**Shaft-lining robot for dry-mix shotcrete**

**Who needs it**
- An integrator that lines raise-bored mine shafts for one customer at a time. Nobody may enter the bare shaft, so a robot must hang in it and spray the wall while the operator stays at the surface.

**Job**
- Bores of 2.4 m and 2.7 m, reset by hand between shafts. The wall may step or wander 50 mm either way.
- Depth to 300 m, on the site's 14 mm hoist rope, at up to 6 m/min.
- Spray the full circle in 8 s or less, and aim at least 20° up and down.
- Nozzle mouth 0.4 to 1.5 m from the wall.
- The operator must see the sprayed area.

**Loads**
- Empty mass on the rope: 320 kg at most.
- Mix and build-up: 50 kg, of which 8 kg at the nozzle.
- Jet reaction: 100 N.
- A ledge may press with 800 N at any point of contact with the wall.

**Connections**
- Mix: 6 bar air, DN50 hose, two-inch grooved ends (60.3 mm).
- Water G1/2 and accelerator G1/4, fed from the surface. The nozzle takes up to 7 bar and needs at least 7 l/min of water.
- Supply: 400 V three-phase, 800 W.

**Environment and service**
- Wet mine shaft, cement dust and rebound; IP66.
- Wear parts in the mix's path change at the collar with hand tools.
- The electrics come out as one tested unit.

**Making**
- Ten a year, by a sheet-metal and welding shop with lathes and a mill.
- It can't machine a large frame after welding, and has no dies or moulds.

The designer's answer:

**What the brief means in forces**

The robot hangs, so its weight is the easy load: 370 kg at most with mix, on a 3 t sling and hook. The hard ones are 800 N inward at a wheel, 100 N of jet far below the hook, and the head of the lines. Water 300 m deep adds 1000 × 9.81 × 300 = 29 bar.

**1. One ring of wheels, above the nozzle**

Four wheels at 90° centre the body. They run 1.8 m or more above the level nozzle, so if we spray on the way up they never touch fresh concrete. A second ring lower down would stop the body leaning, but it would add about 80 kg of legs and wheels to a 250 kg machine and break the 320 kg limit. So the body leans, which stays open below.

**2. Reach set by pins, roughness taken by springs**

Jack screws would clog with cement, and a friction clamp alone can slip. So each leg (50 x 50 x 3 tube, S355) hangs on a 16 mm pin and is held by a stay whose length is pinned in 25 mm steps. A sleeve on the leg carries the wheel and is pinned at 50 mm pitch.

- 2.7 m: stay 255 mm, leg 22° down, sleeve one hole out. The wall may recede 58 mm or come in 90 mm.
- 2.4 m: stay 205 mm, leg 38° down, sleeve three holes in. That leaves 63 mm out and 68 mm in.

With the body plumb, the leg tips stand about 195 mm or more off a true wall.

A telescopic sprung leg would slide in grit. A rocker turns on sealed, greased bronze bushes instead. Its spring (9 mm wire, twelve coils, 81 N/mm) starts with 10 mm of preload and has 38 mm of stroke. At 22° the tyre force runs from 810 N × 97/400 = 200 N to 3.85 kN × 118/441 = 1.03 kN, so 800 N stays off the stop.

At 800 N the leg bends most at the sleeve's inner pin: 800 N × 0.47 m / 7.8 cm³ = 48 MPa. The two span pins, 100 mm apart, see about 3.9 kN each, or 17 MPa in double shear.

**3. The mix hose stays outside**

A hose through the middle would allow endless turning, but its 78 mm swaged end would not pass the slewing drive's 76 mm bore, and a larger drive would add weight. So the hose drops from an outrigger, hangs in a tethered loop and swivels at its upper end. The head sweeps back and forth over 370°, and only one cable passes through the spindle.

**4. Slewing without a brake**

A sealed 62:1 worm drive carries the head. At 40 per cent efficiency the worm holds by itself. A 400 W servo through a 5:1 gearhead gives 1.27 × 5 × 62 × 0.4 = 157 N m, rated 150, at 58°/s. Even 20 kg placed at the nozzle's mouth needs only 20 × 0.67² × 1 rad/s / 0.1 s = 90 N m. The tyres' side grip takes the reaction.

The drive needs a flat seat, and we can't mill the frame. A turned aluminium ring under the base plate provides it. Below, a 6014 bearing steadies the spindle against the jet: 100 N × 1.09 m / 0.216 m = 0.5 kN. Its housing has 0.5 mm of play all round in the plate, so it finds the spindle's centre before it is tightened. A 10 mm dowel at each spindle end can carry the 300 N m peak alone: 300 / 0.026 = 11.5 kN, or 147 MPa, where soft pin steel shears at about 240.

**5. Aiming from above the rebound**

A gearmotor on the nozzle pivot would hang 10 kg in the spray. I put it in the head and work the nozzle by a 60 mm crank, a push rod and an equal lever. A 200 W servo and a 200:1 gearbox give 0.64 × 200 × 0.88 = 113 N m, rated 110. Holding needs about 20 kg × 9.81 × 0.3 m, plus 100 N × 0.066 m of jet, or 65 N m.

At the 160 N m peak and the worst angle the rod carries 160 / 0.051 = 3.1 kN. That bends the boom's clamp by about 0.28 kN m, with jet and weight. Two M12 bolts at 80 N m hold 4 faces × 0.18 × 33 kN × 29 mm = 0.69 kN m. Spacer tubes through the boom take the preload, so the tube isn't crushed. The crank swings from 25° down to 33° up, because the jet's lean takes some 8° off the upward aim. The motor's brake holds the aim, and welded pins stop the crank 5° past each end of its swing.

**6. Liquids at 300 m**

Water and accelerator each pass a 63 bar pressure reducer, preset to 7 bar and tight at no flow, before their valve. Eight 1.6 mm jets in the nozzle's ring pass 16.1 mm² × 14.14 m/s × 0.62 = 8.5 l/min at 1 bar over the air.

**7. Electrics that slide out**

The stainless box with its sockets is 205 mm wide and passes between posts 214 mm apart. Every lead but one earth lead plugs into one side. The box comes out after its plugs, four bolts and one earth nut. Four hooded cameras with floodlights look down at the work, and a wireless access point sends the pictures up.

**Making ten a year**

- Plates, brackets, covers: laser-cut S235, S355 or DC01, folded and welded where needed. Each sheet part has one thickness and simple bends.
- Legs, sleeves, posts, boom: sawn tube, drilled in jigs.
- Spindle, housing, hub, pillars, pivots: turned, so fits are made before welding. Only the small pivot bosses are reamed afterwards.
- Crank, axles, nozzle body: sawn or turned, then milled.
- Electrical box: stainless 304, so scratches don't rust.
- Steelwork: powder coated, with threads and clamped faces kept bare.
- Bought: drives, bearings, dampers, wheels, rigging, valves, couplings, cameras, nozzle tip.

**Assembly and service**

1. Weld and coat the frame; bolt in the feed pipe.
2. Hang the slewing drive, spindle and gearmotor, then pillars and bottom plate.
3. Fit the head, aim drive, boom, nozzle pipe and push rod.
4. Build and test the box on the bench; slide it in.
5. Fit rigging, lamps and cables; close the covers.
6. Pin on legs and stays; add sleeves, rockers and wheels.
7. Couple the hoses and the nozzle's body, add reducers and valves, tether the hoses; test hanging.

In service the feed pipe leaves by four M8 screws and the nozzle pipe by two U-bolts, after their couplings and earth leads. The tip unscrews by hand.

**Check against the brief**

- Bores 2.4 and 2.7 m, 50 mm either way: met with the body plumb, 58 mm at the tightest. With the jet's lean, to be tested.
- Depth 300 m: met for pressure: 29 bar of water, or 44 bar of an accelerator half as heavy again, with 63 bar fittings. The radio link over that depth is to be tested.
- Rope and hoist speed: met; the rope end is 14 mm, and 6 m/min turns the wheels at 5 rpm. The weight of the 300 m of lines tied to the rope must still be checked against its rating.
- Full circle in 8 s: met, 6.2 s at full speed.
- Aim 20°: the drive reaches it, 25° down and 33° up with the body plumb; for the hoses it isn't shown. While spraying, the estimated lean of 8° tips the nozzle down, and an upper limit of 25° would leave only about 17° above the horizontal. The limit of 33° leaves 33 − 8 = 25°, and still 20° if the lean grows to 13°. But at 8° of lean, 20° up needs 28° at the crank, and the hoses are worked out only to 25°. Their slack and bend at the upper end are to be worked out and tested.
- Stand-off: 0.48 m at the nearest, with the wall 50 mm in; about 1.35 m at the farthest, with the aim fully down and the estimated lean. The mix hose's lean is to be added. To be tested.
- View of the work: to be tested in dust.
- Mass 320 kg: 250 kg by design; a full tally may reach 285 kg. To be weighed.
- Mix load 50 kg, 8 kg at the nozzle: met: 65 of 110 N m at the aim, and 42 N m / 0.6 cm³ = 70 MPa of 235 in 100 mm of the outrigger's plate. The hose hangs to one side and adds to the lean; to be tested.
- Jet 100 N: carried, with the lean named below.
- Ledge load 800 N: met, 48 MPa of 355 in the leg.
- Mix, water and accelerator connections: met, 60.3 mm grooved, G1/2 and G1/4. Water flow: 8.5 l/min by calculation, before losses in valves and hose. The 7 l/min needs (7 / 8.5)² = 0.68 bar at the jets, so these may take 0.32 bar; to be worked out and tested.
- Power 800 W: met by a limit in the controller. With both motors at full load, 600 W of rated motor output and about 180 W for the rest would leave only 20 W for the motors' losses, which are larger. So the control board holds the two servo drives together to 560 W at their input, which makes 560 + 180 = 740 W in all, and the aim slows while the head slews at full load; the draw is still to be tested. The 230 V units need a neutral, which the buyer must confirm.
- IP66: to be tested, once the slew gearhead, home switch and valves have a stated rating and the IP67 parts an IP66 mark too.
- Wear parts and electrical unit: met.
- Shop limits: met for the frame, which needs no milling after welding. The 9 mm springs, the bent guard and lamp tubes and the control board must be ordered out.

Weak spots that stay open:

- The jet leans the robot an estimated 8°, which moves the nozzle about 290 mm and brings a leg tip about 95 mm nearer to the wall. The operator corrects with the aim; if tests show more than 13°, or a leg tip touching the wall, ballast must go low in the body, within the 35 kg left.
- The mix hose may bend to an estimated 225 mm radius with the aim up to 25°, so it must be rated for 200 mm. The last 8° up may bend it more tightly; to be tested, and the loop lengthened if it falls below 200 mm.
- The accelerator hose has only some 50 mm to spare over the full sweep with the aim up to 25°. The last 8° move its tie at the nozzle by 163 × 0.14 = 23 mm, which may leave only 27 mm; its length must be settled before release.

design.py (build123d, millimetres) builds the pieces and their assembly, and ends with product, the parts list, where each made piece names the folder of its shop programs. Its other words: bodies: what moves as one, the first standing still; joins: how the copies of a body hold; joints: a tree, each at 0 in the pose drawn; stops: copies that meet at the end of a range; loops: pins that close a linkage; couples: gears, screws, belts and cables; springs: their two ends; cables: drawn only; order: each copy with the way it comes from, and how far; show: about six seconds of the product at work; stands: false if it is held, hung or bolted down; mounted: what a wall, door or bench holds; carries: the load of its use; yearly: how many are made in a year; spec: the ratings, loads, sizes and flows of such a product; drives: what moves each axis; tools: tool points with their payload; unit: two parts of one bought reducer or screw. Part 1 of 5:

FILE: design.py
"""Shaft shotcrete robot: it hangs in a bored shaft, centred by four sprung wheels, and sprays the wall."""

from functools import cache
from math import acos, asin, atan2, cos, degrees, hypot, radians, sin, sqrt, tan

from build123d import *


# ---------------------------------------------------------------- sizes
# Heights count from the top of the deck.
DECK_Z = 1883  # the deck above the nozzle's lowest point; the hoses hang lower, in the shaft
CLEAR = {3: 3.4, 4: 4.5, 5: 5.5, 6: 6.6, 8: 9, 10: 11, 12: 13, 16: 17, 20: 21}
COARSE = {6: 7, 8: 10}  # clearance holes over welded parts
PITCH = {3: 0.5, 4: 0.7, 5: 0.8, 6: 1, 8: 1.25, 10: 1.5, 12: 1.75, 16: 2, 20: 2.5, 80: 4}
DRAIN_D, DRAIN_UP = 8, 12  # vents and drains in closed tubes
COPE_BACK = 5  # a coped tube ends so far short of the other's axis
G_HALF, G_QUARTER = (20.955, 1.814), (13.157, 1.337)  # G1/2 and G1/4 pipe threads: diameter, pitch
PINS = {10: (18, 4, 70, 61), 12: (20, 4, 75, 64.5), 16: (25, 4.5, 75, 65)}  # clevis pins ISO 2341 B: head, its height, length, and the place of the cross hole
CLAMP_PLAY = 0.3  # between two welded cheeks and the sleeve that a bolt clamps between them
CLIP_WIRES = {10: 2.5, 12: 3, 16: 4, 20: 4}  # R-clips by their shaft

# Frame and covers
BODY_AF, BODY_H = 440, 650
DECK_AF, DECK_T, DECK_HOLE = 444, 8, 64
POST_W, POST_D, POST_WALL, POST_CORNER, POST_R = 80, 30, 3, 6, 218  # 214 between two posts, for the box with its sockets
COVER_T, COVER_WING, COVER_GAP, COVER_LIFT = 2, 49, 2, 6
COVER_HOOK_Y, COVER_HOOK_T, COVER_HOOK_NOSE = 40, 3, 4  # an unbolted cover hangs on its rail until it is lifted
COVER_SCREW_Y, COVER_SCREW_Z = 71, (-180, -222)
RAIL_T, RAIL_H, RAIL_WING_R = 6, 62, 212
HANDLE_SPAN, HANDLE_Z = 120, -575
LATCH_Z, RIVET_HOLE = -560, 3.2
KEEPER_RIVETS, LEVER_RIVETS = ((25, -6), (25, 6)), ((72, 0), (83, 0))  # from the middle of the post
BASE_T, BOTTOM_T = 8, 5
BASE_WINDOW, BASE_WINDOW_R = (36, 140), 195  # air from the skirt rises through these and leaves round the covers
SKIRT_AF, SKIRT_FACE, SKIRT_TOP, SKIRT_H = 460, 316, -652, 317
SKIRT_SCREW_Y, SKIRT_SCREW_IN = 112, 31
SKIRT_RAIL, RAIL_EAR, RAIL_WEB = (256, 35, 8), 32, 10
VISOR_Z, VISOR_H, VISOR_OUT, VISOR_BROW = -788, 77, 42, (21, 11)
VISOR_WIDTHS = (62, 98, 137)  # half widths: brow, lip, foot
VENT, VENT_PITCH = (130, 9), 18
PILLAR_D, PILLAR_R, PILLAR_L, PILLAR_THREAD = 26, 244, 305, 34
BASE_Z = -BODY_H - BASE_T
BOTTOM_Z = BASE_Z - PILLAR_L

# Legs and stays
LEG_W, LEG_WALL, LEG_CORNER, LEG_L, LEG_END_R, LEG_DROOP = 50, 3, 6, 930, 26, 22
HOLE_FIRST, HOLE_PITCH, HOLE_COUNT = 130, 50, 17
ROOT_R, ROOT_Z, SPARE_ROOT_Z = 247, -60, -227
BRACKET_T, BRACKET_IN, BRACKET_OUT = 5, 52, 285
ROOT_SLEEVE = (25, 16.3, BRACKET_IN - 0.6)
ROOF_H, CHEEK_DROP = 34, 30
FOOT_R, FOOT_Z, SPARE_FOOT_Z, FOOT_FLOOR = 253, -325, -485, 45
KEY_HOLE = 18  # in the stay brackets' floors, for the key of the pillar screws
STAY_AT = HOLE_FIRST + HOLE_PITCH
STAY_T, STAY_W, STAY_H, STAY_END, STAY_CHANNEL_L = 4, LEG_W, 38, 17, 174
STAY_HOLES, SLEEVE_HOLES, STAY_HOLE = (80, 105, 130, 155), (100, 125, 150), 10.5
SLEEVE_IN, SLEEVE_EYE, SLEEVE_WEB, SLEEVE_WINDOW, SLEEVE_PLAY = STAY_W + 0.6, 18, (48, 168), (25, 80, 18), 0.4

# Carriers, struts, rockers and wheels
CARRIER_W, CARRIER_WALL, CARRIER_CORNER, CARRIER_L = 60, 4, 8, 225
CARRIER_AT, CARRIER_LEAD = HOLE_FIRST + 10 * HOLE_PITCH, 50  # its first hole along the leg, and its end ahead of that
# A jet of 100 N leans the robot 8 degrees and brings a leg's tip 95 nearer to the wall, so the tyres stand 150 or more outside the tips; the inner holes are for lowered legs and for transport.
#   stay 255, legs 22 degrees down: span 0 to 150, bores 2580 to 2850
#   stay 230, legs 30 degrees down: span -100 to 150, bores 2450 to 2880
#   stay 205, legs 38 degrees down: span -200 to 150, bores 2320 to 2870
SPAN_PINS_AT, SPAN_OUT = (0, 2 * HOLE_PITCH), 3 * HOLE_PITCH
SPAN_STOP, STOP_SLOT = 912, 14  # a screw under the leg's tip, which a slot in the carrier meets
SPAN_CLAMP = 1.5 * HOLE_PITCH  # under the carrier, takes up its play
PIVOT, STRUT_EYE = (115, 85), (-30, 68)  # on the carrier, from its first hole
EAR_T, EAR_R, EAR_FOOT, LUG_T, LUG_R = 6, 24, 15, 5, 16
DAMPER_EYE_D, EYE_BUSH, EYE_SLEEVE = 34, (26, 24), (16, 10.1, 30)  # a bonded rubber bush in each eye of the strut, and its steel sleeve
STRUT_BOSS_D, STRUT_HOLE, STRUT_BOLTS, STRUT_THREAD = 22, 10.3, (65, 85), 26  # plain-shank bolts at foot and head
BOSS_D, BOSS_L, BUSH_D, BUSH_L, BUSH_GRIP, THRUST_FLANGE = 38, 55, 30, 21, 0.07, (35, 1)
PIVOT_SEAL, NIPPLE_SLOPES = (20, 26, 4), (-15, 180)  # the grease nipples of rockers and nozzle
JOURNAL_D, JOURNAL_BORE, JOURNAL_L = 20, 12.5, CARRIER_W / 2 - 0.2
PIVOT_BOLT_L, PIVOT_CLIP_AT = 100, 90
NECK_LOW, NECK_HIGH = (127, 50), (100, 70)  # length and slope of the neck's two runs
NECK_H, NECK_IN, NECK_T, FLANGE_T, FLANGE_START, FLANGE_WIDTHS = 44, 52, 3, 4, 34, (66, 84, 120)
STRUT_UP, STRUT_SLOT, AXLE_UP = 66, (NECK_IN, 14, 84), 322
CROWN_W, CROWN_T = 68, 6
FORK_IN, SIDE_T, SIDE_BACK, SIDE_FRONT, SIDE_TOP, SPARE_AXLE = 124, 4, 40, 28, 235, 28
GUARD_D, GUARD_WALL, GUARD_BEND, GUARD_END, GUARD_UP, GUARD_DOWN, TYRE_ROOM = 25, 2, 45, 38, 290, 325, 9.5
TIE_BACK, BRIDGE_H, BRIDGE_T, BRIDGE_UP, CAP_T = 15, 40, 4, 225, 2
ROCKER_SWING = 20
SPRING_D, SPRING_WIRE, SPRING_COILS, SPRING_PRELOAD, SPRING_SEATS = 50, 9, 12, 10, (30, 48)  # 81 N/mm: 200 to 1030 N at the tyre
DAMPER_D, DAMPER_L, ROD_D = 28, 150, 10  # inside the spring
TYRE_D, TYRE_W, TYRE_NOTCHES, RIM_D, RIM_LIP, HUB_L = 400, 100, 48, 203, 228, 80  # 4.00-8
WHEEL_BEARING = (20, 47, 14)  # 6204-2RS
AXLE_HEAD, AXLE_L, SPACER_D, CLIP_WIRE = (40, 5), 150, 26, CLIP_WIRES[WHEEL_BEARING[0]]
KEEPER_R, KEEPER_TURN, KEEPER_NOTCH = 17, 215, 7.6  # the screw that keeps the axle from turning
CLIP_AT = FORK_IN + 2 * SIDE_T + 3 + CLIP_WIRE / 2 + 0.4

# Deck fittings
ARM_TUBE, ARM_WALL, ARM_BEND, ARM_H, ARM_REACH, ARM_R = 25, 2, 60, 212, 176, 178
LAMP_ARMS = ((-20, -20), (108, 108), (162, 197), (-63, -103))  # where each post stands, and where its hood points
SOCKET_D, SOCKET_H, SOCKET_SCREW = 42, 45, 28
HOOD_W, HOOD_TOP, HOOD_H, HOOD_TAIL, HOOD_TILT, HOOD_T = 126, 96, 160, 88, 24, 3
HOOD_TUBE_L = HOOD_W - 12
HOOD_CHEEK = (52, 120)  # the cheek's lower edge, and its back edge
LAMP_X, LAMP_MIDDLE, LAMP_BOLTS, CAMERA_X, CAMERA_SCREWS, HOOD_CABLE = -62, (-14, -72), 32, 54, 32, 16
MAST_Y, MAST_D, MAST_H, MAST_THREAD, DISC_D = -203, 22, 255, 18, 175
DISC_LAMP, DISC_LAMP_TURN = (12, 20, 7), -52
STAND_AT, STAND_W, STAND_WALL, STAND_H, STAND_T = (108, 148), 50, 3, 112, 6
FEED_AT, WATER_AT, DOSING_AT = (140, 268), (232, 256), (272, 214)
PIPE_D, PIPE_BORE, PIPE_GROOVE = 60.3, 50.3, (16, 8, 57.2)  # 2 inch grooved end: land, width, diameter
FEED_L, FEED_UP, FEED_FLANGE, FEED_PCD = 150, 78, (100, 6), 82
HOSE_D, WATER_HOSE_D, HOSE_END_L, COUPLING_BOLT, COUPLING_LUG = 66, 20, 160, 50, 15
CLAW_H, VALVE_L, VALVE_COIL = 108, 84, (56, 32)
DOSING_TAIL, DOSING_VALVE_L, DOSING_COIL = 44, 60, (46, 28)
WATER_REDUCER_L, DOSING_REDUCER_L = 62, 44  # a pressure reducer before each valve takes off the head of the line in the shaft
DOSING_HOSE_D, HOSE_WALL, SPIGOT_L, HOSE_STUB, HOSE_CLAMP_AT = 14, 2, 32, 42, 6  # barbed tails and clamps under both valves
TETHER_AT, TETHER_EYE = (100, 200), (14, 8, 18)  # an eye bolt under the skirt for the hoses' tether: ring, bar, height of its middle
ENTRY_H, ENTRY_RING, LEAD_D, SUPPLY_AT, SUPPLY_D = 14, 20, 6, (-80, -25), 14  # sealed cable entries in the deck

# Rigging
EYE_R, EYE_RING, EYE_BAR, EYE_H = (150, 134), 28, 16, 42
SHACKLE_PIN, SHACKLE_BAR, SHACKLE_JAW, SHACKLE_L, SHACKLE_BOW = 19, 16, 33, 52, 29
SHACKLE_HALF = (SHACKLE_JAW + SHACKLE_BAR) / 2 + 10
ROPE_D, THIMBLE_R, THIMBLE_L, SLING_L = 12, 24, 78, 433
LINK_BAR, LINK_R, LINK_STRAIGHT, LINK_Z, LINK_TURN, SLING_SEATS = 26, 55, 105, 565, 45, (11, 29)
HOOK_R, HOOK_BAR, HOOK_EYE_Z, HOOK_EYE_R, HOOK_EYE_BAR = 41, 34, 128, 28, 16
HOOK_LATCH_AT, HOOK_LATCH_L, HOOK_LATCH_W, HOOK_LATCH_IN, HOOK_RIVET = (-19, 72), 47, 15.2, 12, 4
HOOK_LATCH_SLOPE, HOOK_LATCH_SWING = 245, 48
LATCH_COIL, LATCH_LEGS, LATCH_SPREAD = (5.5, 1, 4.6), (20, 14), 56  # the torsion spring: mean diameter, wire, width
HOIST_ROPE_D, PLUG_AT, PLUG_L = 14, (-100, -62, 390), 214
ROPE_CLAMP, ROPE_CLAMP_Z, ROPE_END_L = (44, 24, 60), 1240, 410
TIE_Z, TIE_W, TIE_T = 428, 4.8, 1.4  # a cable tie round the plug and the ferrules of two slings

# Slewing drive and spindle
SLEW_RATIO, SLEW_D, SLEW_H, SLEW_PCD, SLEW_PILOT = 62, 196, 72, 164, 90
SEAT_D, SEAT_T, SEAT_RIM = 200, 25, 10
RING_D, RING_BORE, RING_PCD, RING_DROP = 132, 76, 106, 82
WORM_Y, WORM_DROP, WORM_HALF, WORM_D = 96, 44, 80, 36
SERVO_W, SERVO_L, SERVO_HOLES, SERVO_SHAFT, SERVO_FLANGE_T = 60, 86, 49.5, 14, 8  # size 60: holes on a circle of 70
SERVO_PILOT, PILOT_H, SERVO_SHAFT_L = 50, 3, 30
SERVO_THREAD, SERVO_STACK, SERVO_PLUG, ADAPTER_T = 14, 46, 14, 24
GEARHEAD_RATIO, GEARHEAD_L, GEARHEAD_D, GEARHEAD_FLANGE_T, GEARHEAD_INPUT = 5, 112, 58, 10, (66, 82)  # right-angle: the motor's seat from the axis, and its axis from the output face
HUB_FLANGE_T, REGISTER = 18, 4
SPINDLE_D, SPINDLE_BODY, SPINDLE_BORE, SPINDLE_PCD, SPINDLE_THREAD = 70, 76, 32, 52, 18
DOWEL_D, DOWEL_L, DOWEL_IN, DOWEL_HOLE = 10, 24, 14, 10.2  # one at each end of the spindle: it carries the torque and sets the head to the home flag
HUB_DOWEL_DEPTH = DOWEL_L - DOWEL_IN + 1  # blind, so that the lower dowel can't drop out
STEADY, SEAL = (70, 110, 20), (70, 90, 10)  # 6014 bearing; shaft seal
STEADY_GRIP = 0.04  # the load runs round the outer ring, so its seat is tight
HOUSING_D, HOUSING_FLANGE, HOUSING_PCD, HOUSING_SPIGOT, HOUSING_UP, HOUSING_DOWN = 126, (164, 10), 146, 120, 32, 24
LABYRINTH_D, HEAD_HUB_H, HEAD_HUB_SPIGOT = 104, 28, 80
HOME_Z, HOME_FOOT, HOME_WALL, HOME_T, HOME_SCREWS, FLAG_THREAD = -890, 135, 90, 3, 14, 12
SEAT_Z = BASE_Z - SEAT_T
RING_Z = SEAT_Z - RING_DROP
SPINDLE_TOP = RING_Z - HUB_FLANGE_T + REGISTER
STEADY_Z = BOTTOM_Z + HOUSING_UP - 2 - STEADY[2]
HEAD_Z = -1002
SPINDLE_L = SPINDLE_TOP - (HEAD_Z + HEAD_HUB_H - REGISTER)

# Head, arm and nozzle; x is the way the nozzle points
HEAD_TURN, AIM_POSE, AIM_SWING = -124, 5, (-25, 33)  # more upward, as the jet's lean takes 8 degrees
HEAD_T, HEAD_TOP_T, HEAD_BACK, HEAD_FRONT, HEAD_TOP_W = 8, 12, -96, 120, 124
COLUMN_W, COLUMN_AT, FLOOR_Z = 60, -68, -1387
COLUMN_L = HEAD_Z - HEAD_TOP_T - FLOOR_Z
HEAD_GUARD_W, HEAD_GUARD_H, HEAD_GUARD_SIDE, HEAD_GUARD_T = 216, 135, 100, 3
HEAD_GUARD_HOLES = ((-80, 28), (-80, 100), (30, 28), (30, 100))
CRANK_AT, CRANK_R, CRANK_T, CRANK_W, CRANK_END_R, CRANK_HUB = (85, -1201), 60, 12.5, 45, 24, (44, 50)
AIM_D, AIM_PCD, AIM_PILOT, AIM_THREAD, AIM_RATIO = 100, 85, 60, 16, 200
AIM_GEARBOX_L, AIM_BEVEL_D, AIM_INPUT = 214, 110, (85, 159)  # right-angle: the motor's seat from the axis, and its axis from the output face
AIM_SHAFT, AIM_SHAFT_L, AIM_COLLAR, AIM_END_THREAD, AIM_KEY, AIM_KEY_TOP = 25, 48, 15, 24, 8, 15.8  # key to DIN 6885
AIM_STOP, AIM_STOP_AT, AIM_STOP_D, AIM_STOP_L = 5, 46, 16, 18  # the crank meets a welded pin 5 degrees past each end of its swing
AIM_MOTOR_L, AIM_STACK, AIM_PLUG = 116, 28, 22
JUNCTION_Z, JUNCTION_SCREWS, JUNCTION_BOX = -1225, 150, (110, 126, 60)
BOOM_X, BOOM_LEAN, BOOM_L, BOOM_D, BOOM_WALL, BOOM_ENDS = 15, 20, 383, 60, 4, (18, 58)
BOOM_CHEEK, BOOM_BOLTS, BOOM_BOLT_L, BOOM_SPACER = (100, 52, 126, EAR_T), (44, 102), 100, (20, 12.5)  # cheeks: root, tip, length, thickness
GAITER, GAITER_CUFF, CLAMP_W = (96, 148, 262), (4, 12), 9
BOOM_FORK = (56, 118, EAR_T)
ROD_END_L, ROD_END_W, PUSH_ROD_D, PUSH_ROD_THREAD, PUSH_ROD_IN = 50, 16, 16, 30, 18
ROD_EYE, ROD_BALL_R, BOOT_T, BOOT_L = (32, 12), 11.1, 1.5, 36
NOZZLE_DROP, NOZZLE_BACK, NOZZLE_PIPE_L, LEVER_T = 66, 110, 300, 12
SADDLES, SADDLE_W, SADDLE_L, U_BOLT, U_BOLT_LEG = (-66, 130), 25, 92, 8, 56
NOZZLE_D, NOZZLE_TAIL, NOZZLE_SHOULDER, NOZZLE_L, NOZZLE_THREAD, NOZZLE_RELIEF = 92, 34, 88, 114, 80, (74, 7)
NOZZLE_ROOM, NOZZLE_SEAT, SEAT_FLOOR, SEAT_RAMP = 68, 64, 42, (53, 57)  # stepped, so that the rear O-ring passes clear of the ports
WATER_RING_L, GALLERY, GALLERY_AT, PULLER_GROOVE = 82, (58, 20), 26, (62, 4, 76)
JETS = (8, 1.6)  # 8.5 litres a minute at 1 bar over the air
O_RINGS, O_RINGS_AT, O_CORD, O_GROOVE = (58, 62), (6, 58), 3, (2.4, 4)  # groove: depth under the bore, and width
TIP_AT, TIP_SQUEEZE, TIP_L, TIP_D, TIP_MOUTH, BARB_L = 94, 0.5, 236, 100, 38, 44  # the tip is screwed on by hand, and seals on the water ring
PORT_Z = SEAT_FLOOR + GALLERY_AT
EARTH_FLAT, PIPE_STUDS = (16, 1), (180, 210)  # milled seats for the earth studs on pipe and body: width, depth

# Electrical box
BOX_X = -8  # so that the box with its sockets is in the middle between the posts
BOX_W, BOX_FRONT, BOX_BACK, BOX_H, BOX_T, BOX_END_T = 188, -100, 90, 368, 1.5, 4
BOX_RIM, BOX_FRAME_T, GASKET_T, LID_GAP, LID_T, BOX_EARS = 14, 3, 3, 2, 2, (-134, 157)
LID_BOSS, BOARD_BOSS = (4, 7, 12), (3, 6, 8)  # blind, so that no hole passes the gasket: thread, diameter, length
SINK, SINK_UP, SINK_BASE, SINK_STUDS, STUD = (160, 250, 40), 40, 6, (104, 200), (6, 20)
MOUNT_D, MOUNT_H, MOUNT_X = 30, 40, 68
PANEL_W, PANEL_H, PANEL_T = 156, 334, 8  # it lies on the back wall, and leads the units' heat to the sink
PANEL_STUDS = ((-60, -57), (60, -57), (28, 159), (-28, 159))
BOARD, BOARD_HOLES, BOARD_T = (130, 120), (120, 110), 2
# the M12 sockets in the box's side, in two columns
NETWORK_LEADS = ("camera 1", "camera 2", "camera 3", "camera 4", "access point")
SIGNAL_LEADS = ("lamp 1", "lamp 2", "lamp 3", "lamp 4", "valve", "dosing", "home", "slew encoder")
SOCKET_COLUMNS, SOCKET_TOP, SOCKET_PITCH = (-34, -62), 138, 25
SOCKETS = {name: (y, SOCKET_TOP - k * SOCKET_PITCH) for y, names in zip(SOCKET_COLUMNS, (NETWORK_LEADS, (*SIGNAL_LEADS, "slew power"))) for k, name in enumerate(names)}
SOCKET_THREAD, SOCKET_IN, SOCKET_OUT, LEAD_PLUG_L = 16, 10, 14, 36
# the two large sockets beside them: place, the coupling's thread and pitch, and the way that the angled plug points
LARGE_SOCKETS = {"Supply": ((0, -20), 22.2, 1.588, 90), "Head": ((0, -112), 17, 1, -90)}  # 7/8-16 UN and M17 x 1
LARGE_THREAD, ANGLE_PLUG = 20, (42, 28)
GLANDS = {25: (30, 32, 10)}  # flats, height and thread length
HEAD_CABLE_D, CLEAT_X, CLEAT_H, CLEAT_UP, CLEAT_SCREW = 10, 58, 24, 16, 14  # a cleat holds the head's cable beside the spindle's bore
# the board's terminals: poles, place along the edge, and which edge
TERMINALS = {**{f"lamp {k + 1}": (2, 14 * k - 47, -1) for k in range(4)}, "valve": (4, 15, -1), "home": (3, 41, -1), "supply": (2, -46, 1), "brake": (2, -26, 1), "contactor": (2, -11, 1),
             "dosing": (2, 4, 1), "bus": (3, 41, 1)}
DRIVE_CABLE_AT, DRIVE_CABLE_HOLE, BREATHER_AT = (150, -30), 36, (0, -60)
BOX_Z = -BODY_H + MOUNT_H
# width, height, depth, and the middle on the panel
DEVICES = {"Servo drive": (40, 124, 125, -55, 88), "Aim servo drive": (60, 124, 105, 0, 88), "Network switch": (40, 110, 90, 55, 88), "Power supply": (104, 56, 112, -26, -16)}
DEVICE_EAR = 10
DIN_RAIL, DIN_RAIL_Y, DIN_RAIL_SCREWS = (152, 35, 7.5), -112, 120  # top-hat rail to EN 60715
RAIL_DEVICES = {"Breaker": (72, 85, 75, -40, DIN_RAIL_Y), "Terminal block": (43, 70, 55, 18, DIN_RAIL_Y), "Contactor": (36, 85, 72, 58, DIN_RAIL_Y)}  # DIN 43880, 18 a pole


# ---------------------------------------------------------------- worked out from the sizes
def polar(length, angle):
    return Vector(length * cos(radians(angle)), length * sin(radians(angle)))


def on_leg(along, above=0):
    """A point of the leg as radius and height."""
    return Vector(ROOT_R, ROOT_Z) + polar(along, -LEG_DROOP) + polar(above, 90 - LEG_DROOP)


def slope(v):
    return degrees(atan2(v.Y, v.X))


def ring_of(diameter, count, start=0):
    return [polar(diameter / 2, start + 360 * k / count) for k in range(count)]


def corners(width, height):
    return [Vector(x * width / 2, y * height / 2) for x, y in ((-1, -1), (1, -1), (1, 1), (-1, 1))]


BODY_FACE = BODY_AF * tan(radians(22.5))
STAY_LINE = Vector(FOOT_R, FOOT_Z) - on_leg(STAY_AT)
ROCKER_AT = on_leg(CARRIER_AT + PIVOT[0], PIVOT[1])
KNEE = polar(*NECK_LOW)
NECK_END, STRUT_PIN, AXLE = (KNEE + polar(run, NECK_HIGH[1]) for run in (NECK_HIGH[0], STRUT_UP, AXLE_UP))
STRUT_FOOT = on_leg(CARRIER_AT + STRUT_EYE[0], STRUT_EYE[1])
STRUT_LINE = ROCKER_AT + STRUT_PIN - STRUT_FOOT
STRUT_STROKE = STRUT_LINE.length - (ROCKER_AT + STRUT_PIN.rotate(Axis.Z, ROCKER_SWING) - STRUT_FOOT).length
LUG_GAP, BOOM_GAP = EYE_SLEEVE[2] + CLAMP_PLAY, BOOM_D + CLAMP_PLAY
SPRING_L = STRUT_LINE.length - sum(SPRING_SEATS)
SPRING_SPIGOT = SPRING_D / 2 - SPRING_WIRE - 0.5
GUARD_Y = (TYRE_W + GUARD_D) / 2 + TYRE_ROOM
GUARD_X = SIDE_FRONT + sqrt((GUARD_D / 2) ** 2 - (GUARD_Y - FORK_IN / 2 - SIDE_T) ** 2)
STOP_SLOT_END = SPAN_STOP - CARRIER_AT - SPAN_OUT + 0.5
CRANK_Y = AIM_COLLAR - COLUMN_W / 2 - HEAD_T
AIM_STOPS = [Vector(AIM_STOP_AT, way * (CRANK_W + AIM_STOP_D) / 2).rotate(Axis.Z, end + way * AIM_STOP) for way, end in zip((-1, 1), AIM_SWING)]
SADDLE_Z, U_BOLT_R = PIPE_D / 2 - NOZZLE_DROP, (PIPE_D + U_BOLT) / 2
DOWEL_AT = Vector(SPINDLE_PCD / 2, 0)
ENTRY_HOLES = [Vector(0, 0), *ring_of(2 * ENTRY_RING, 10, 9)]
NOZZLE_AT = Vector(BOOM_X, FLOOR_Z - HEAD_T) + polar(BOOM_L, BOOM_LEAN - 90)
PUSH_LINE = NOZZLE_AT - Vector(*CRANK_AT)
PUSH_ROD_L = round(PUSH_LINE.length) - 2 * (ROD_END_L - PUSH_ROD_IN)
SKIRT_SCREWS = [(y, z) for y in (-SKIRT_SCREW_Y, SKIRT_SCREW_Y) for z in (SKIRT_TOP - SKIRT_SCREW_IN, SKIRT_TOP - SKIRT_H + SKIRT_SCREW_IN)]
EYES = [polar(EYE_R[k % 2], 90 * k) for k in range(4)]
MOUNTS = [Vector(x, y) for x in (-MOUNT_X, MOUNT_X) for y in (BOX_EARS[0] + 12, BOX_EARS[1] - 12)]
LID_SCREWS = [Vector(x * (BOX_W - BOX_RIM) / 2, y * (BOX_H - BOX_RIM) / 2) for x in (-1, 0, 1) for y in (-1, -1 / 3, 1 / 3, 1) if x or abs(y) == 1]
DEVICE_SCREWS = [Vector(x, y + way * (h + DEVICE_EAR) / 2) for _, h, _, x, y in DEVICES.values() for way in (-1, 1)]
DIN_SCREWS = [Vector(way * DIN_RAIL_SCREWS / 2, DIN_RAIL_Y) for way in (-1, 1)]
EARTH_ON_PANEL, EARTH_ON_BASE, EARTH_ON_HEAD = (60, -12), Vector(66, -160), Vector(-85, -110)
STRAP_ON_FLANGE = Vector(*FEED_AT) + polar(FEED_PCD / 2, -45)
STRAP_ON_PLATE = STRAP_ON_FLANGE - Vector(0, 66)
EARTH_ON_BOX, STRAP_ON_BOX, STRAP_ON_LID = Vector(24, -123), Vector(-24, -123), Vector(-24, 20)
UP, DOWN = (Align.CENTER, Align.CENTER, Align.MIN), (Align.CENTER, Align.CENTER, Align.MAX)


# ---------------------------------------------------------------- sketches and features that many pieces use
def point(place, x=0, y=0, z=0):
    return (place * Pos(x, y, z)).position


def direction(place, x=0, y=0, z=0):
    return point(place, x, y, z) - point(place)


def outline(*points):
    """A face through corners (x, y) or (x, y, radius)."""
    face = Face(Wire.make_polygon([(p[0], p[1]) for p in map(tuple, points)]))
    for p in points:
        if isinstance(p, tuple) and len(p) == 3:
            face = face.fillet_2d(p[2], [min(face.vertices(), key=lambda v: hypot(v.X - p[0], v.Y - p[1]))])
    return face if face.normal_at().Z > 0 else -face


def beside(points, distance):
    """An open line of points, moved to its left."""
    normals = [(b - a).normalized().rotate(Axis.Z, 90) for a, b in zip(points, points[1:])]
    return [p + (a + b) * (distance / (1 + a.dot(b))) for p, a, b in zip(points, [normals[0], *normals], [*normals, normals[-1]])]


def strip(points, thickness, radius):
    """The section of a folded strip, from the corners of its outer face, turning left."""
    outer = [Vector(*p) for p in points]
    inner = beside(outer, thickness)
    return outline(outer[0], *((p.X, p.Y, radius + thickness) for p in outer[1:-1]), outer[-1], inner[-1], *((p.X, p.Y, radius) for p in inner[-2:0:-1]), inner[0])


def channel(width, height, thickness):
    """The section of a folded channel, its back on y = 0 and its flanges toward +y."""
    return strip([(-width / 2, height), (-width / 2, 0), (width / 2, 0), (width / 2, height)], thickness, thickness)


def fold(thickness, radius, base, *flanges, relief=0.0):
    """Adds a sheet from the corners of its inner faces. The base's corners run anticlockwise seen from outside; a flange starts with its hinge, the other way round."""
    base = Face(Wire.make_polygon(base))
    out, flat = base.normal_at(), base
    for corners_ in flanges:
        flange = Face(Wire.make_polygon(corners_))
        a, b, normal = Vector(corners_[0]), Vector(corners_[1]), flange.normal_at()
        along, angle = (b - a).normalized(), out.get_angle(normal)
        hollow = out.cross(normal).dot(along) > 0  # the flange turns toward the outside
        setback = (radius + thickness * hollow) * tan(radians(angle / 2))
        inward, onward = along.cross(out), normal.cross(along)
        flat = flat.split(Plane(a + inward * setback, z_dir=inward))
        flange = flange.split(Plane(a + onward * setback, z_dir=onward))
        start, end = (a + inward * setback + along * run for run in (relief, (b - a).length - relief))
        centre = start + out * (radius + thickness if hollow else -radius)
        revolve(Face(Wire.make_polygon([start, end, end + out * thickness, start + out * thickness])), Axis(centre, out.cross(normal)), angle, mode=Mode.ADD)
        extrude(flange, thickness, dir=normal)
    extrude(flat, thickness, dir=out)


def turned(*points):
    """Adds the solid of revolution about z of a half section (radius, height)."""
    revolve(Plane.XZ * outline(*points), Axis.Z)


def sleeve(outer, bore, length, edge=0.5, z=0):
    """Adds a ring with all four edges chamfered."""
    r, b, top = outer / 2, bore / 2, z + length
    turned((b + edge, z), (r - edge, z), (r, z + edge), (r, top - edge), (r - edge, top), (b + edge, top), (b, top - edge), (b, z + edge))


def holes(diameter, points, plane=Plane.XY, depth=None):
    """Holes square to the plane: through all, or so deep below it."""
    with Locations(*(plane.location * Pos(*p) for p in points)):
        Cylinder(diameter / 2, depth or 2000, align=DOWN if depth else Align.CENTER, mode=Mode.SUBTRACT)


def blind_threads(size, depth, points, plane=Plane.XY):
    """Tapped holes below the plane, drilled three pitches deeper."""
    core, drilled = (size - PITCH[size]) / 2, depth + 3 * PITCH[size]
    holes(size, points, plane, depth)
    holes(2 * core, points, plane, drilled)
    with Locations(*(plane.location * Pos(*p) * Pos(0, 0, -drilled) for p in points)):
        Cone(0, core, core / tan(radians(59)), align=DOWN, mode=Mode.SUBTRACT)


def box_section(width, height, wall, corner):
    with BuildSketch() as section:
        RectangleRounded(width, height, corner)
        RectangleRounded(width - 2 * wall, height - 2 * wall, corner - wall, mode=Mode.SUBTRACT)
    return section.sketch


def tube_section(diameter, wall):
    with BuildSketch() as section:
        Circle(diameter / 2)
        Circle(diameter / 2 - wall, mode=Mode.SUBTRACT)
    return section.sketch


def cut_square(across, face):
    """A square with its corners cut off."""
    return outline(*(p.rotate(Axis.Z, 90 * k) for k in range(4) for p in (Vector(across / 2, -face / 2), Vector(across / 2, face / 2))))


def grooved_end(end, way):
    """The outer line of a grooved pipe end, from the end inward."""
    land, width, root = PIPE_GROOVE
    r = PIPE_D / 2
    return [(r - 1, end), (r, end + way), (r, end + way * land), (root / 2, end + way * land), (root / 2, end + way * (land + width)), (r, end + way * (land + width))]


def block(x0, x1, y0, y1, z0, z1, mode=Mode.ADD):
    with Locations(((x0 + x1) / 2, (y0 + y1) / 2, (z0 + z1) / 2)):
        Box(abs(x1 - x0), abs(y1 - y0), abs(z1 - z0), mode=mode)


def rod(diameter, start, end, mode=Mode.ADD):
    line = Vector(end) - Vector(start)
    with Locations(Plane(start, z_dir=line)):
        Cylinder(diameter / 2, line.length, align=UP, mode=mode)


def hexagon(across, z0, z1, mode=Mode.ADD):
    extrude(Plane.XY.offset(z0) * outline(*ring_of(across / cos(radians(30)), 6)), z1 - z0, mode=mode)


def wire(diameter, path):
    """Adds a round bar along a path."""
    sweep(Face(Wire.make_circle(diameter / 2, Plane(path @ 0, z_dir=path % 0))), path)


def thimble(top, way, rope=ROPE_D):
    """Adds a rope eye in the xz plane, its crown at that height, with its ferrule toward way."""
    centre, throat = top + way * THIMBLE_R, top + way * (THIMBLE_R + THIMBLE_L)
    with BuildLine(Plane.XZ) as path:
        crown = CenterArc((0, centre), THIMBLE_R, 12 if way > 0 else -12, -204 * way)
        for end in (0, 1):
            Line(crown @ end, crown @ end + (crown % end) * (THIMBLE_L if end else -THIMBLE_L))
    wire(rope, path.wire())
    rod(2.5 * rope + 2, (0, 0, throat - way * 4), (0, 0, throat + way * 50))


SIDEWAYS, UNDER = Plane.XZ, Plane((0, 0, 0), (1, 0, 0), (0, 0, -1))


# ---------------------------------------------------------------- frame
@cache
def make_deck():
    with BuildPart() as deck:
        extrude(cut_square(DECK_AF, DECK_AF * tan(radians(22.5))), DECK_T)
        holes(DECK_HOLE, [(0, 0)])
        holes(25, [SUPPLY_AT])
        holes(CLEAR[20], EYES)
        holes(CLEAR[8], [(0, MAST_Y)])
        holes(DRAIN_D, [polar(ARM_R, at) for at, _ in LAMP_ARMS])
    return deck.part


@cache
def make_post():
    with BuildPart() as post:
        extrude(box_section(POST_D, POST_W, POST_WALL, POST_CORNER), BODY_H - DECK_T)
        holes(RIVET_HOLE, [(way * x, BODY_H + LATCH_Z + z) for way in (-1, 1) for x, z in KEEPER_RIVETS], Plane.YZ.offset(POST_D / 2), POST_WALL + 1)
        holes(DRAIN_D, [(0, DRAIN_UP)], Plane.YZ.offset(POST_WALL + 1 - POST_D / 2), POST_WALL + 2)
    return post.part


@cache
def make_base_plate():
    with BuildPart() as plate:
        extrude(cut_square(SKIRT_AF - 2 * COVER_T - 1, SKIRT_FACE - 4), BASE_T)
        holes(SLEW_PILOT, [(0, 0)])
        holes(CLEAR[10], ring_of(SLEW_PCD, 8, 22.5))
        holes(CLEAR[16], ring_of(2 * PILLAR_R, 4, 45))
        holes(6, [*(p + Vector(BOX_X, 0) for p in MOUNTS), (CLEAT_X, CLEAT_SCREW)])
        holes(DRIVE_CABLE_HOLE, [DRIVE_CABLE_AT])
        with BuildSketch():
            with PolarLocations(BASE_WINDOW_R, 4):
                RectangleRounded(*BASE_WINDOW, 10)
        extrude(amount=BASE_T, mode=Mode.SUBTRACT)
    return plate.part


@cache
def make_leg_bracket():
    """About the leg's pivot; its roof stops the leg."""
    back, front, top = POST_R - ROOT_R, BRACKET_OUT - ROOT_R, ROOF_H + BRACKET_T
    with BuildPart() as bracket:
        extrude(Plane((back, 0, top), (0, -1, 0), (1, 0, 0)) * channel(BRACKET_IN + 2 * BRACKET_T, top + CHEEK_DROP, BRACKET_T), front - back)
        extrude(SIDEWAYS * outline((back, top + 1), (back, -CHEEK_DROP), (front, -CHEEK_DROP, 26), (front, top + 1)), BRACKET_IN, both=True, mode=Mode.INTERSECT)
        holes(ROOT_SLEEVE[1] + 0.2, [(0, 0)], SIDEWAYS)
    return bracket.part


@cache
def make_stay_bracket():
    back, front, floor, top = POST_R - FOOT_R, BRACKET_OUT - FOOT_R, -FOOT_FLOOR - BRACKET_T, 19
    with BuildPart() as bracket:
        extrude(Plane((back, 0, floor), (0, 1, 0), (1, 0, 0)) * channel(BRACKET_IN + 2 * BRACKET_T, top - floor, BRACKET_T), front - back)
        extrude(SIDEWAYS * outline((back, floor - 1), (front, floor - 1), (front, top, 26), (back, top)), BRACKET_IN, both=True, mode=Mode.INTERSECT)
        holes(CLEAR[12], [(0, 0)], SIDEWAYS)
        holes(KEY_HOLE, [(PILLAR_R - FOOT_R, 0)])
    return bracket.part


@cache
def make_cover_rail():
    x = BODY_AF / 2 - COVER_T
    knee, end = Vector(x, RAIL_WING_R * sqrt(2) - x), polar(RAIL_WING_R, 45) + polar(POST_W / 2, -45)
    with BuildPart() as rail:
        extrude(strip([(end.X, -end.Y), (x, -knee.Y), knee, end], RAIL_T, RAIL_T), RAIL_H / 2, both=True)
        holes(6, corners(2 * COVER_SCREW_Y, COVER_SCREW_Z[0] - COVER_SCREW_Z[1]), Plane.YZ)
    return rail.part


@cache
def make_cover():
    knee = Vector(BODY_AF / 2, BODY_FACE / 2)
    end = knee + polar(COVER_WING, 135)
    with BuildPart() as cover:
        extrude(Plane.XY.offset(COVER_GAP - BODY_H) * strip([(end.X, -end.Y), (knee.X, -knee.Y), knee, end], COVER_T, COVER_T), BODY_H - DECK_T - COVER_GAP - COVER_LIFT)
        holes(COARSE[6], [(y, z) for y in (-COVER_SCREW_Y, COVER_SCREW_Y) for z in COVER_SCREW_Z], Plane.YZ)
        holes(CLEAR[5], [(y, HANDLE_Z) for y in (-HANDLE_SPAN / 2, HANDLE_SPAN / 2)], Plane.YZ)
        for way in (-1, 1):
            holes(RIVET_HOLE, [(-way * x, LATCH_Z + z) for x, z in LEVER_RIVETS], Plane.YZ.rotated((0, 0, 45 * way)).offset(BODY_AF / 2), COVER_T + 1)
    return cover.part


@cache
def make_cover_hook():
    """From the inside of the cover, at the top of its rail."""
    throat, back = -RAIL_T - 0.6, -RAIL_T - 8
    with BuildPart() as hook:
        extrude(outline((0, 0.5), (0, 20), (back, 10, 3), (back, -COVER_HOOK_NOSE, 2), (throat, -COVER_HOOK_NOSE, 1.5), (throat, 0.5)), COVER_HOOK_T)
    return hook.part


@cache
def make_skirt_rail():
    length, height, thickness = SKIRT_RAIL
    with BuildPart() as rail:
        half = [(length / 2, 0), (length / 2, height, 4), (length / 2 - RAIL_EAR, height, 4), (length / 2 - RAIL_EAR, RAIL_WEB, 6)]
        extrude(outline(*half, *((-p[0], *p[1:]) for p in half[::-1])), thickness)
        holes(8, [(x, SKIRT_SCREW_IN + BASE_Z - SKIRT_TOP) for x in (-SKIRT_SCREW_Y, SKIRT_SCREW_Y)])
    return rail.part


def skirt_vents():
    with BuildSketch(Plane.YZ) as vents:  # under the visor
        with Locations(*((0, VISOR_Z - VENT_PITCH * (k + 1.3)) for k in range(3))):
            SlotOverall(*VENT)
    extrude(vents.sketch, SKIRT_AF, mode=Mode.SUBTRACT)


@cache
def make_front_skirt():
    a, b = SKIRT_AF / 2, SKIRT_FACE / 2
    with BuildPart() as skirt:
        extrude(Plane.XY.offset(SKIRT_TOP - SKIRT_H) * strip([(b + 1, 1 - a), (a, -b), (a, b), (b + 1, a - 1)], COVER_T, COVER_T), SKIRT_H)
        holes(COARSE[8], SKIRT_SCREWS, Plane.YZ)
        skirt_vents()
    return skirt.part


@cache
def make_plain_skirt():
    """On the side where the hoses run."""
    with BuildPart() as skirt:
        block(SKIRT_AF / 2 - COVER_T, SKIRT_AF / 2, 2 - SKIRT_FACE / 2, SKIRT_FACE / 2 - 2, SKIRT_TOP - SKIRT_H, SKIRT_TOP)
        holes(COARSE[8], SKIRT_SCREWS, Plane.YZ)
    return skirt.part


@cache
def make_side_skirt():
    with BuildPart() as skirt:
        add(make_plain_skirt())
        skirt_vents()
    return skirt.part


@cache
def make_visor():
    """A faceted rain hood over the vents, open below; x = 0 is the skirt."""
    brow, lip, foot = Vector(VISOR_BROW[0], VISOR_WIDTHS[0], -VISOR_BROW[1]), Vector(VISOR_OUT, VISOR_WIDTHS[1], -VISOR_H), Vector(0, VISOR_WIDTHS[2], -VISOR_H)
    normal = (lip - brow).cross(foot - lip)
    top = Vector(0, foot.Y - normal.Z * VISOR_H / normal.Y, 0)
    left = lambda p: Vector(p.X, -p.Y, p.Z)
    seam, wing_top, wing_brow = Vector(0, 1, 0), top + (foot - top).normalized(), brow + (lip - brow).normalized()
    wing = [lip, wing_brow, wing_top, foot]
    with BuildPart() as visor:
        fold(COVER_T, COVER_T, [left(lip), lip, brow, left(brow)], [left(brow) + seam, brow - seam, top - seam, left(top) + seam], [wing_brow, lip, foot, wing_top], [left(p) for p in wing], relief=3)
    return visor.part


@cache
def make_pillar():
    r = PILLAR_D / 2
    with BuildPart() as pillar:
        turned((0, 0), (r - 1, 0), (r, 1), (r, PILLAR_L - 1), (r - 1, PILLAR_L), (0, PILLAR_L))
        for end in (UNDER, Plane.XY.offset(PILLAR_L)):
            blind_threads(16, PILLAR_THREAD, [(0, 0)], end)
    return pillar.part


@cache
def make_bottom_plate():
    with BuildPart() as plate:
        extrude(cut_square(SKIRT_AF - 2 * COVER_T - 1, SKIRT_FACE - 4), BOTTOM_T)
        holes(HOUSING_SPIGOT + 1, [(0, 0)])
        holes(CLEAR[8], ring_of(HOUSING_PCD, 4, 45))
        holes(CLEAR[16], ring_of(2 * PILLAR_R, 4, 45))
        holes(5, [(y, 12 - HOME_FOOT) for y in (-HOME_SCREWS, HOME_SCREWS)])
        holes(12, ring_of(400, 4))  # drains
        holes(CLEAR[8], [TETHER_AT])
    return plate.part


@cache
def make_tether_eye():
    ring, bar, middle = TETHER_EYE
    with BuildPart() as eye:
        turned((0, -20), (4, -20), (4, 0), (10, 0), (10, 3), (6, 7), (0, 7))
        with Locations((0, 0, middle + 0.5)):
            Torus(ring, bar / 2, rotation=(90, 0, 0))
    return eye.part


# ---------------------------------------------------------------- legs and stays
def along_x(start):
    return Plane.YZ.offset(start)


@cache
def make_leg():
    with BuildPart() as leg:
        extrude(along_x(-LEG_W / 2) * box_section(LEG_W, LEG_W, LEG_WALL, LEG_CORNER), LEG_L + LEG_W)
        with BuildSketch(SIDEWAYS):
            with Locations((LEG_L / 2, 0)):
                SlotOverall(LEG_L + LEG_W, 2 * LEG_END_R)
        extrude(amount=LEG_W, both=True, mode=Mode.INTERSECT)
        holes(ROOT_SLEEVE[0], [(0, 0)], SIDEWAYS)
        holes(CLEAR[12], [(HOLE_FIRST + k * HOLE_PITCH, 0) for k in range(HOLE_COUNT)], SIDEWAYS)
        holes(CLEAR[8], [(SPAN_STOP, 0)], UNDER.offset(LEG_W / 2), LEG_WALL + 1)
    return leg.part


@cache
def make_root_sleeve():
    with BuildPart() as part:
        sleeve(ROOT_SLEEVE[0] - 0.2, *ROOT_SLEEVE[1:])
    return part.part


@cache
def make_stay_channel():
    """From the foot pin toward the leg."""
    with BuildPart() as stay:
        extrude(Plane((-STAY_END, 0, STAY_H - STAY_END + 2), (0, -1, 0), (1, 0, 0)) * channel(STAY_W, STAY_H + 2, STAY_T), STAY_CHANNEL_L + STAY_END)
        fillet(stay.edges().filter_by(Axis.Y).group_by(Axis.Z)[0].group_by(Axis.X)[0], STAY_END - 1)
        holes(CLEAR[12], [(0, 0)], SIDEWAYS)
        holes(STAY_HOLE, [(x, 0) for x in STAY_HOLES], SIDEWAYS)
    return stay.part


@cache
def make_stay_sleeve():
    """From the leg toward the foot. Its web lies over the channel's, so that the stay can't fold at its pin."""
    (start, end), web = SLEEVE_WEB, -(STAY_H - STAY_END + 2 + SLEEVE_PLAY + STAY_T)
    with BuildPart() as stay:
        extrude(Plane((-SLEEVE_EYE, 0, web), (0, 1, 0), (1, 0, 0)) * channel(SLEEVE_IN + 2 * STAY_T, SLEEVE_EYE - web, STAY_T), end + SLEEVE_EYE)
        eye = SLEEVE_EYE - 0.5
        extrude(SIDEWAYS * outline((-eye, -eye, eye - 1), (start, -eye), (start, web - 1), (end, web - 1), (end, eye, 10), (-eye, eye, eye - 1)), SLEEVE_IN, both=True, mode=Mode.INTERSECT)
        with BuildSketch(SIDEWAYS):
            with Locations((sum(SLEEVE_WINDOW[:2]) / 2, 0)):
                RectangleRounded(SLEEVE_WINDOW[1] - SLEEVE_WINDOW[0], SLEEVE_WINDOW[2], 2)
        extrude(amount=SLEEVE_IN, both=True, mode=Mode.SUBTRACT)
        holes(STAY_HOLE, [(x, 0) for x in SLEEVE_HOLES], SIDEWAYS)
        holes(CLEAR[12], [(0, 0)], SIDEWAYS)
    return stay.part


# ---------------------------------------------------------------- carriers and rockers
@cache
def make_carrier():
    with BuildPart() as carrier:
        extrude(along_x(-CARRIER_LEAD) * box_section(CARRIER_W, CARRIER_W, CARRIER_WALL, CARRIER_CORNER), CARRIER_L)
        holes(CLEAR[12], [(k * HOLE_PITCH, 0) for k in range(4)], SIDEWAYS)
        holes(CLEAR[12], [(SPAN_CLAMP, 0)], UNDER.offset(CARRIER_W / 2), CARRIER_WALL + 1)
        with BuildSketch(Plane.XY.offset(-CARRIER_W / 2)):
            SlotCenterPoint((CARRIER_L - CARRIER_LEAD, 0), (STOP_SLOT_END, 0), STOP_SLOT)
        extrude(amount=CARRIER_WALL + 1, mode=Mode.SUBTRACT)
    return carrier.part


@cache
def make_pivot_ear():
    foot, top = EAR_FOOT - PIVOT[1], EAR_R
    with BuildPart() as ear:
        extrude(outline((-46, foot, 4), (42, foot, 4), (20, top, 20), (-20, top, 20)), EAR_T)
        holes(12.3, [(0, 0)])
    return ear.part

@cache
def make_strut_lug():
    foot = CARRIER_W / 2 - STRUT_EYE[1]
    with BuildPart() as lug:
        extrude(outline((-LUG_R - 1, foot), (88, foot), (88, foot + 10, 4), (30, foot + 20, 20), (9, LUG_R, 13), (-LUG_R - 1, LUG_R, 13)), LUG_T)
        holes(STRUT_HOLE, [(0, 0)])
    return lug.part


@cache
def make_pivot_boss():
    with BuildPart() as boss:
        sleeve(BOSS_D - 0.2, BUSH_D, BOSS_L)
        holes(6, [(0, BOSS_L / 2)], along_x(BOSS_D / 2), BOSS_D / 2)  # for the grease nipple
    return boss.part


@cache
def make_pivot_bush():
    """Its flange rests on z = 0 and holds the seal; grease comes from the room between two bushes."""
    r, b, (flange, t), seal, floor = (BUSH_D + BUSH_GRIP) / 2, JOURNAL_D / 2, THRUST_FLANGE, PIVOT_SEAL[1] / 2, 0.8 - PIVOT_SEAL[2]
    with BuildPart() as bush:
        turned((b + 0.5, -BUSH_L), (r - 0.5, -BUSH_L), (r, 1 - BUSH_L), (r, 0), (flange / 2, 0), (flange / 2, t), (seal + 0.3, t), (seal, t - 0.5), (seal, floor), (b + 0.4, floor), (b, floor - 0.4), (b, 0.5 - BUSH_L))
    return bush.part


@cache
def make_pivot_sleeve():
    """Two meet in the middle and are clamped between the ears; their collars take the thrust."""
    r, b, (flange, t) = (JOURNAL_D - 0.13) / 2, JOURNAL_BORE / 2, THRUST_FLANGE
    with BuildPart() as part:
        turned((b, 0), (r - 0.5, 0), (r, 1), (r, JOURNAL_L - t), (flange / 2, JOURNAL_L - t), (flange / 2, JOURNAL_L), (b, JOURNAL_L))
    return part.part


@cache
def make_pivot_seal():
    """Its lip looks outward, so that spent grease gets past it."""
    bore, outer, width = PIVOT_SEAL
    with BuildPart() as seal:
        turned((bore / 2 + 1, 0), (outer / 2 + 0.05, 0), (outer / 2 + 0.05, width), (outer / 2 - 1, width), (outer / 2 - 1, 1.5), (bore / 2 + 0.8, width - 0.5), (bore / 2 - 0.07, width - 1))
    return seal.part


@cache
def make_grease_nipple():
    with BuildPart() as nipple:
        turned((0, -5.5), (3, -5.5), (3, 3), (2.4, 5), (3.25, 7), (2, 9.5), (0, 9.5))
        hexagon(7, 0, 3)
    return nipple.part


@cache
def make_pivot_bolt():
    with BuildPart() as bolt:
        add(make_hex_bolt(12, PIVOT_BOLT_L))
        holes(CLIP_WIRES[12] + 0.5, [(0, -PIVOT_CLIP_AT)], SIDEWAYS)
    return bolt.part


@cache
def make_clevis_pin(size):
    r, (head, height, length, clip) = size / 2 - 0.02, PINS[size]
    with BuildPart() as pin:
        turned((0, height), (head / 2 - 1, height), (head / 2, height - 1), (head / 2, 0), (r, 0), (r, 2 - length), (r - 1.2, -length), (0, -length))
        holes(CLIP_WIRES[size] + 0.5, [(0, -clip)], SIDEWAYS)
    return pin.part


def neck_line(offset, start=0):
    return beside([polar(start, NECK_LOW[1]), KNEE, NECK_END], offset)


@cache
def make_neck_cheek():
    inner, outer = neck_line(NECK_H / 2), neck_line(-NECK_H / 2)
    with BuildPart() as cheek:
        with BuildSketch():
            add(outline(inner[0], (inner[1].X, inner[1].Y, 2 * FLANGE_T + 1), inner[2], outer[2], (outer[1].X, outer[1].Y, 2 * FLANGE_T + 1), outer[0]))
            Circle(NECK_H / 2)
        extrude(amount=NECK_T)
        holes(BOSS_D, [(0, 0)])
        holes(STRUT_HOLE, [STRUT_PIN])
    return cheek.part


@cache
def make_strut_boss():
    """Welded inside a cheek; the strut's sleeve is clamped between two."""
    with BuildPart() as boss:
        sleeve(STRUT_BOSS_D, STRUT_HOLE, (NECK_IN - LUG_GAP) / 2, 0.3)
    return boss.part


def neck_flange(side):
    """Adds the tapered flange on the neck's inner (1) or outer (-1) edge."""
    rows = [(Vector(p.X, side * w / 2, p.Y), Vector(p.X, -side * w / 2, p.Y)) for p, w in zip(neck_line(side * NECK_H / 2, FLANGE_START), FLANGE_WIDTHS)]
    (a0, b0), (a1, b1), (a2, b2) = rows
    fold(FLANGE_T, FLANGE_T + 1, [a1, b1, b2, a2], [b1, a1, a0, b0], relief=1)


@cache
def make_neck_inner_flange():
    """The strut's window runs through the bend."""
    width, below, above = STRUT_SLOT
    knee = neck_line(NECK_H / 2)[1]
    with BuildPart() as flange:
        neck_flange(1)
        for way, length in ((polar(-1, NECK_LOW[1]), below), (polar(1, NECK_HIGH[1]), above)):
            with BuildSketch(Plane((knee.X, 0, knee.Y), (way.X, 0, way.Y), (-way.Y, 0, way.X))):
                add(outline((-2, -width / 2), (length, -width / 2, 8), (length, width / 2, 8), (-2, width / 2)))
            extrude(amount=FLANGE_T + 2, both=True, mode=Mode.SUBTRACT)
    return flange.part


@cache
def make_neck_outer_flange():
    with BuildPart() as flange:
        neck_flange(-1)
    return flange.part


@cache
def make_crown():
    with BuildPart() as crown:
        Box(CROWN_W, FORK_IN, CROWN_T, align=UP)
    return crown.part


@cache
def make_side_plate():
    """About the axle."""
    inner, outer = (NECK_END - AXLE + polar(way * CROWN_W / 2, NECK_HIGH[1] + 90) for way in (1, -1))
    with BuildPart() as plate:
        extrude(outline((SIDE_FRONT, SIDE_TOP), (-SIDE_BACK, SIDE_TOP, 20), (-SIDE_BACK, 15, 30), inner, outer, (SIDE_FRONT, outer.Y)), SIDE_T)
        holes(WHEEL_BEARING[0] + 0.3, [(0, 0), (0, -SPARE_AXLE)])
        holes(4, [polar(KEEPER_R, KEEPER_TURN)])
    return plate.part


@cache
def make_guard():
    """Its straight run lies on z, with the axle's height at 0."""
    back = -GUARD_BEND - GUARD_END
    with BuildPart() as guard:
        with BuildLine(SIDEWAYS) as path:
            FilletPolyline((back, GUARD_UP), (0, GUARD_UP), (0, -GUARD_DOWN), (back, -GUARD_DOWN), radius=GUARD_BEND)
        sweep(Plane((back, 0, GUARD_UP), z_dir=(1, 0, 0)) * tube_section(GUARD_D, GUARD_WALL), path.wire())
    return guard.part


@cache
def make_guard_tie():
    """Coped to both guards."""
    with BuildPart() as tie:
        extrude(along_x(0) * tube_section(GUARD_D, GUARD_WALL), GUARD_Y - COPE_BACK, both=True)
        holes(GUARD_D, [(-GUARD_Y, 0), (GUARD_Y, 0)])
    return tie.part


@cache
def make_guard_cap():
    with BuildPart() as cap:
        Cylinder(GUARD_D / 2 - 0.5, CAP_T, align=UP)
        holes(4, [(0, 0)])  # vent
    return cap.part


@cache
def make_guard_bridge():
    with BuildPart() as bridge:
        Box(BRIDGE_H, 2 * GUARD_Y - GUARD_D, BRIDGE_T)
    return bridge.part


@cache
def make_axle():
    r, (head, thick) = WHEEL_BEARING[0] / 2 - 0.01, AXLE_HEAD
    with BuildPart() as axle:
        turned((0, thick), (head / 2 - 1, thick), (head / 2, thick - 1), (head / 2, 0), (r, 0), (r, 2 - AXLE_L), (r - 2, -AXLE_L), (0, -AXLE_L))
        holes(CLIP_WIRE + 0.5, [(0, -CLIP_AT)], SIDEWAYS)
        with BuildSketch():
            SlotCenterPoint(polar(KEEPER_R + 5, -KEEPER_TURN), polar(KEEPER_R, -KEEPER_TURN), KEEPER_NOTCH)
        extrude(amount=thick, mode=Mode.SUBTRACT)
    return axle.part


@cache
def make_bearing_ring(sizes, outer):
    """Balls and seals are drawn as one with the outer ring."""
    bore, seat, width = sizes
    r, play = (seat / 2, 0.05) if outer else (bore / 2, 0)
    land = bore / 2 + 0.16 * (seat - bore) + play
    with BuildPart() as ring:
        turned((r, 0), (land, 0), (land, 4 + play), (land - 1.5, 4 + play), (land - 1.5, width - 4 - play), (land, width - 4 - play), (land, width), (r, width))
    return ring.part


@cache
def make_wheel_spacer():
    with BuildPart() as spacer:
        sleeve(SPACER_D, WHEEL_BEARING[0] + 0.5, (FORK_IN - HUB_L) / 2 - 0.6)
    return spacer.part


@cache
def make_hub_spacer():
    with BuildPart() as spacer:
        sleeve(SPACER_D, WHEEL_BEARING[0] + 0.5, HUB_L - 2 * WHEEL_BEARING[2])
    return spacer.part


@cache
def make_strut_spring():
    with BuildPart() as spring:
        extrude(tube_section(SPRING_D, SPRING_WIRE), SPRING_L)
    return spring.part


def strut_eye():
    """Adds an eye with the seat for its bush."""
    rod(DAMPER_EYE_D, (0, -EYE_BUSH[1] / 2, 0), (0, EYE_BUSH[1] / 2, 0))
    holes(EYE_BUSH[0], [(0, 0)], SIDEWAYS)


@cache
def make_eye_bush():
    """The rubber twists as the strut rocks, so nothing slides; its outer shell is drawn with it."""
    with BuildPart() as bush:
        sleeve(EYE_BUSH[0] + 0.06, EYE_SLEEVE[0], EYE_BUSH[1], z=-EYE_BUSH[1] / 2)
    return bush.part


@cache
def make_eye_sleeve():
    with BuildPart() as part:
        sleeve(*EYE_SLEEVE, 0.2, -EYE_SLEEVE[2] / 2)
    return part.part


@cache
def make_damper_eye():
    """Eye and spring seat, screwed onto the rod."""
    seat = SPRING_SEATS[0]
    with BuildPart() as part:
        turned((0, 8), (9, 8), (9, seat - 8), (SPRING_D / 2 + 1, seat - 4), (SPRING_D / 2 + 1, seat), (SPRING_SPIGOT, seat), (SPRING_SPIGOT, seat + 6), (0, seat + 6))
        strut_eye()
        holes(ROD_D, [(0, 0)], Plane.XY.offset(seat + 6), 18)
    return part.part


@cache
def make_damper_rod():
    """Along z from the eye's centre: thread, bump stop, rod and piston."""
    seat, mouth, r = SPRING_SEATS[0], STRUT_LINE.length - DAMPER_L, ROD_D / 2
    with BuildPart() as part:
        turned((0, seat - 9), (r, seat - 9), (r, seat + 6), (12, seat + 6), (12, mouth - STRUT_STROKE), (r, mouth - STRUT_STROKE), (r, mouth + 14), (10.95, mouth + 14), (10.95, mouth + 26), (0, mouth + 26))
    return part.part


@cache
def make_damper_tube():
    """From its eye along -z."""
    seat, r = -SPRING_SEATS[1], DAMPER_D / 2
    with BuildPart() as part:
        turned((0, -8), (9, -8), (9, -22), (r, -28), (r, seat + 7), (SPRING_D / 2, seat + 3), (SPRING_D / 2, seat), (SPRING_SPIGOT, seat), (SPRING_SPIGOT, seat - 6), (r, seat - 6), (r, -DAMPER_L),
               (ROD_D / 2 + 0.05, -DAMPER_L), (ROD_D / 2 + 0.05, 14 - DAMPER_L), (11, 14 - DAMPER_L), (11, -50), (0, -50))
        strut_eye()
    return part.part


@cache
def make_tyre():
    """Ribbed tread with notched shoulders."""
    r, w, bead = TYRE_D / 2, TYRE_W / 2, RIM_D / 2
    with BuildPart() as tyre:
        with BuildSketch(Plane.XZ):
            with BuildLine():
                Polyline((RIM_LIP / 2 + 1, 32), (bead, 32), (bead, -32), (RIM_LIP / 2 + 1, -32))
                for way in (-1, 1):
                    ThreePointArc((RIM_LIP / 2 + 1, way * 32), (r - 46, way * w), (r - 11, way * 38))
                ThreePointArc((r - 11, -38), (r, 0), (r - 11, 38))
            make_face()
            with Locations(*((r - 1 - abs(z) ** 2 / 130, z) for z in (-24, -8, 8, 24))):
                Rectangle(8, 3.5, mode=Mode.SUBTRACT)
        revolve(axis=Axis.Z)
        with PolarLocations(r - 15, TYRE_NOTCHES):
            with Locations(*(Pos(0, 0, way * 41) * Rot(0, way * 35, 0) for way in (-1, 1))):
                Box(26, 4, 6, mode=Mode.SUBTRACT)
    return tyre.part
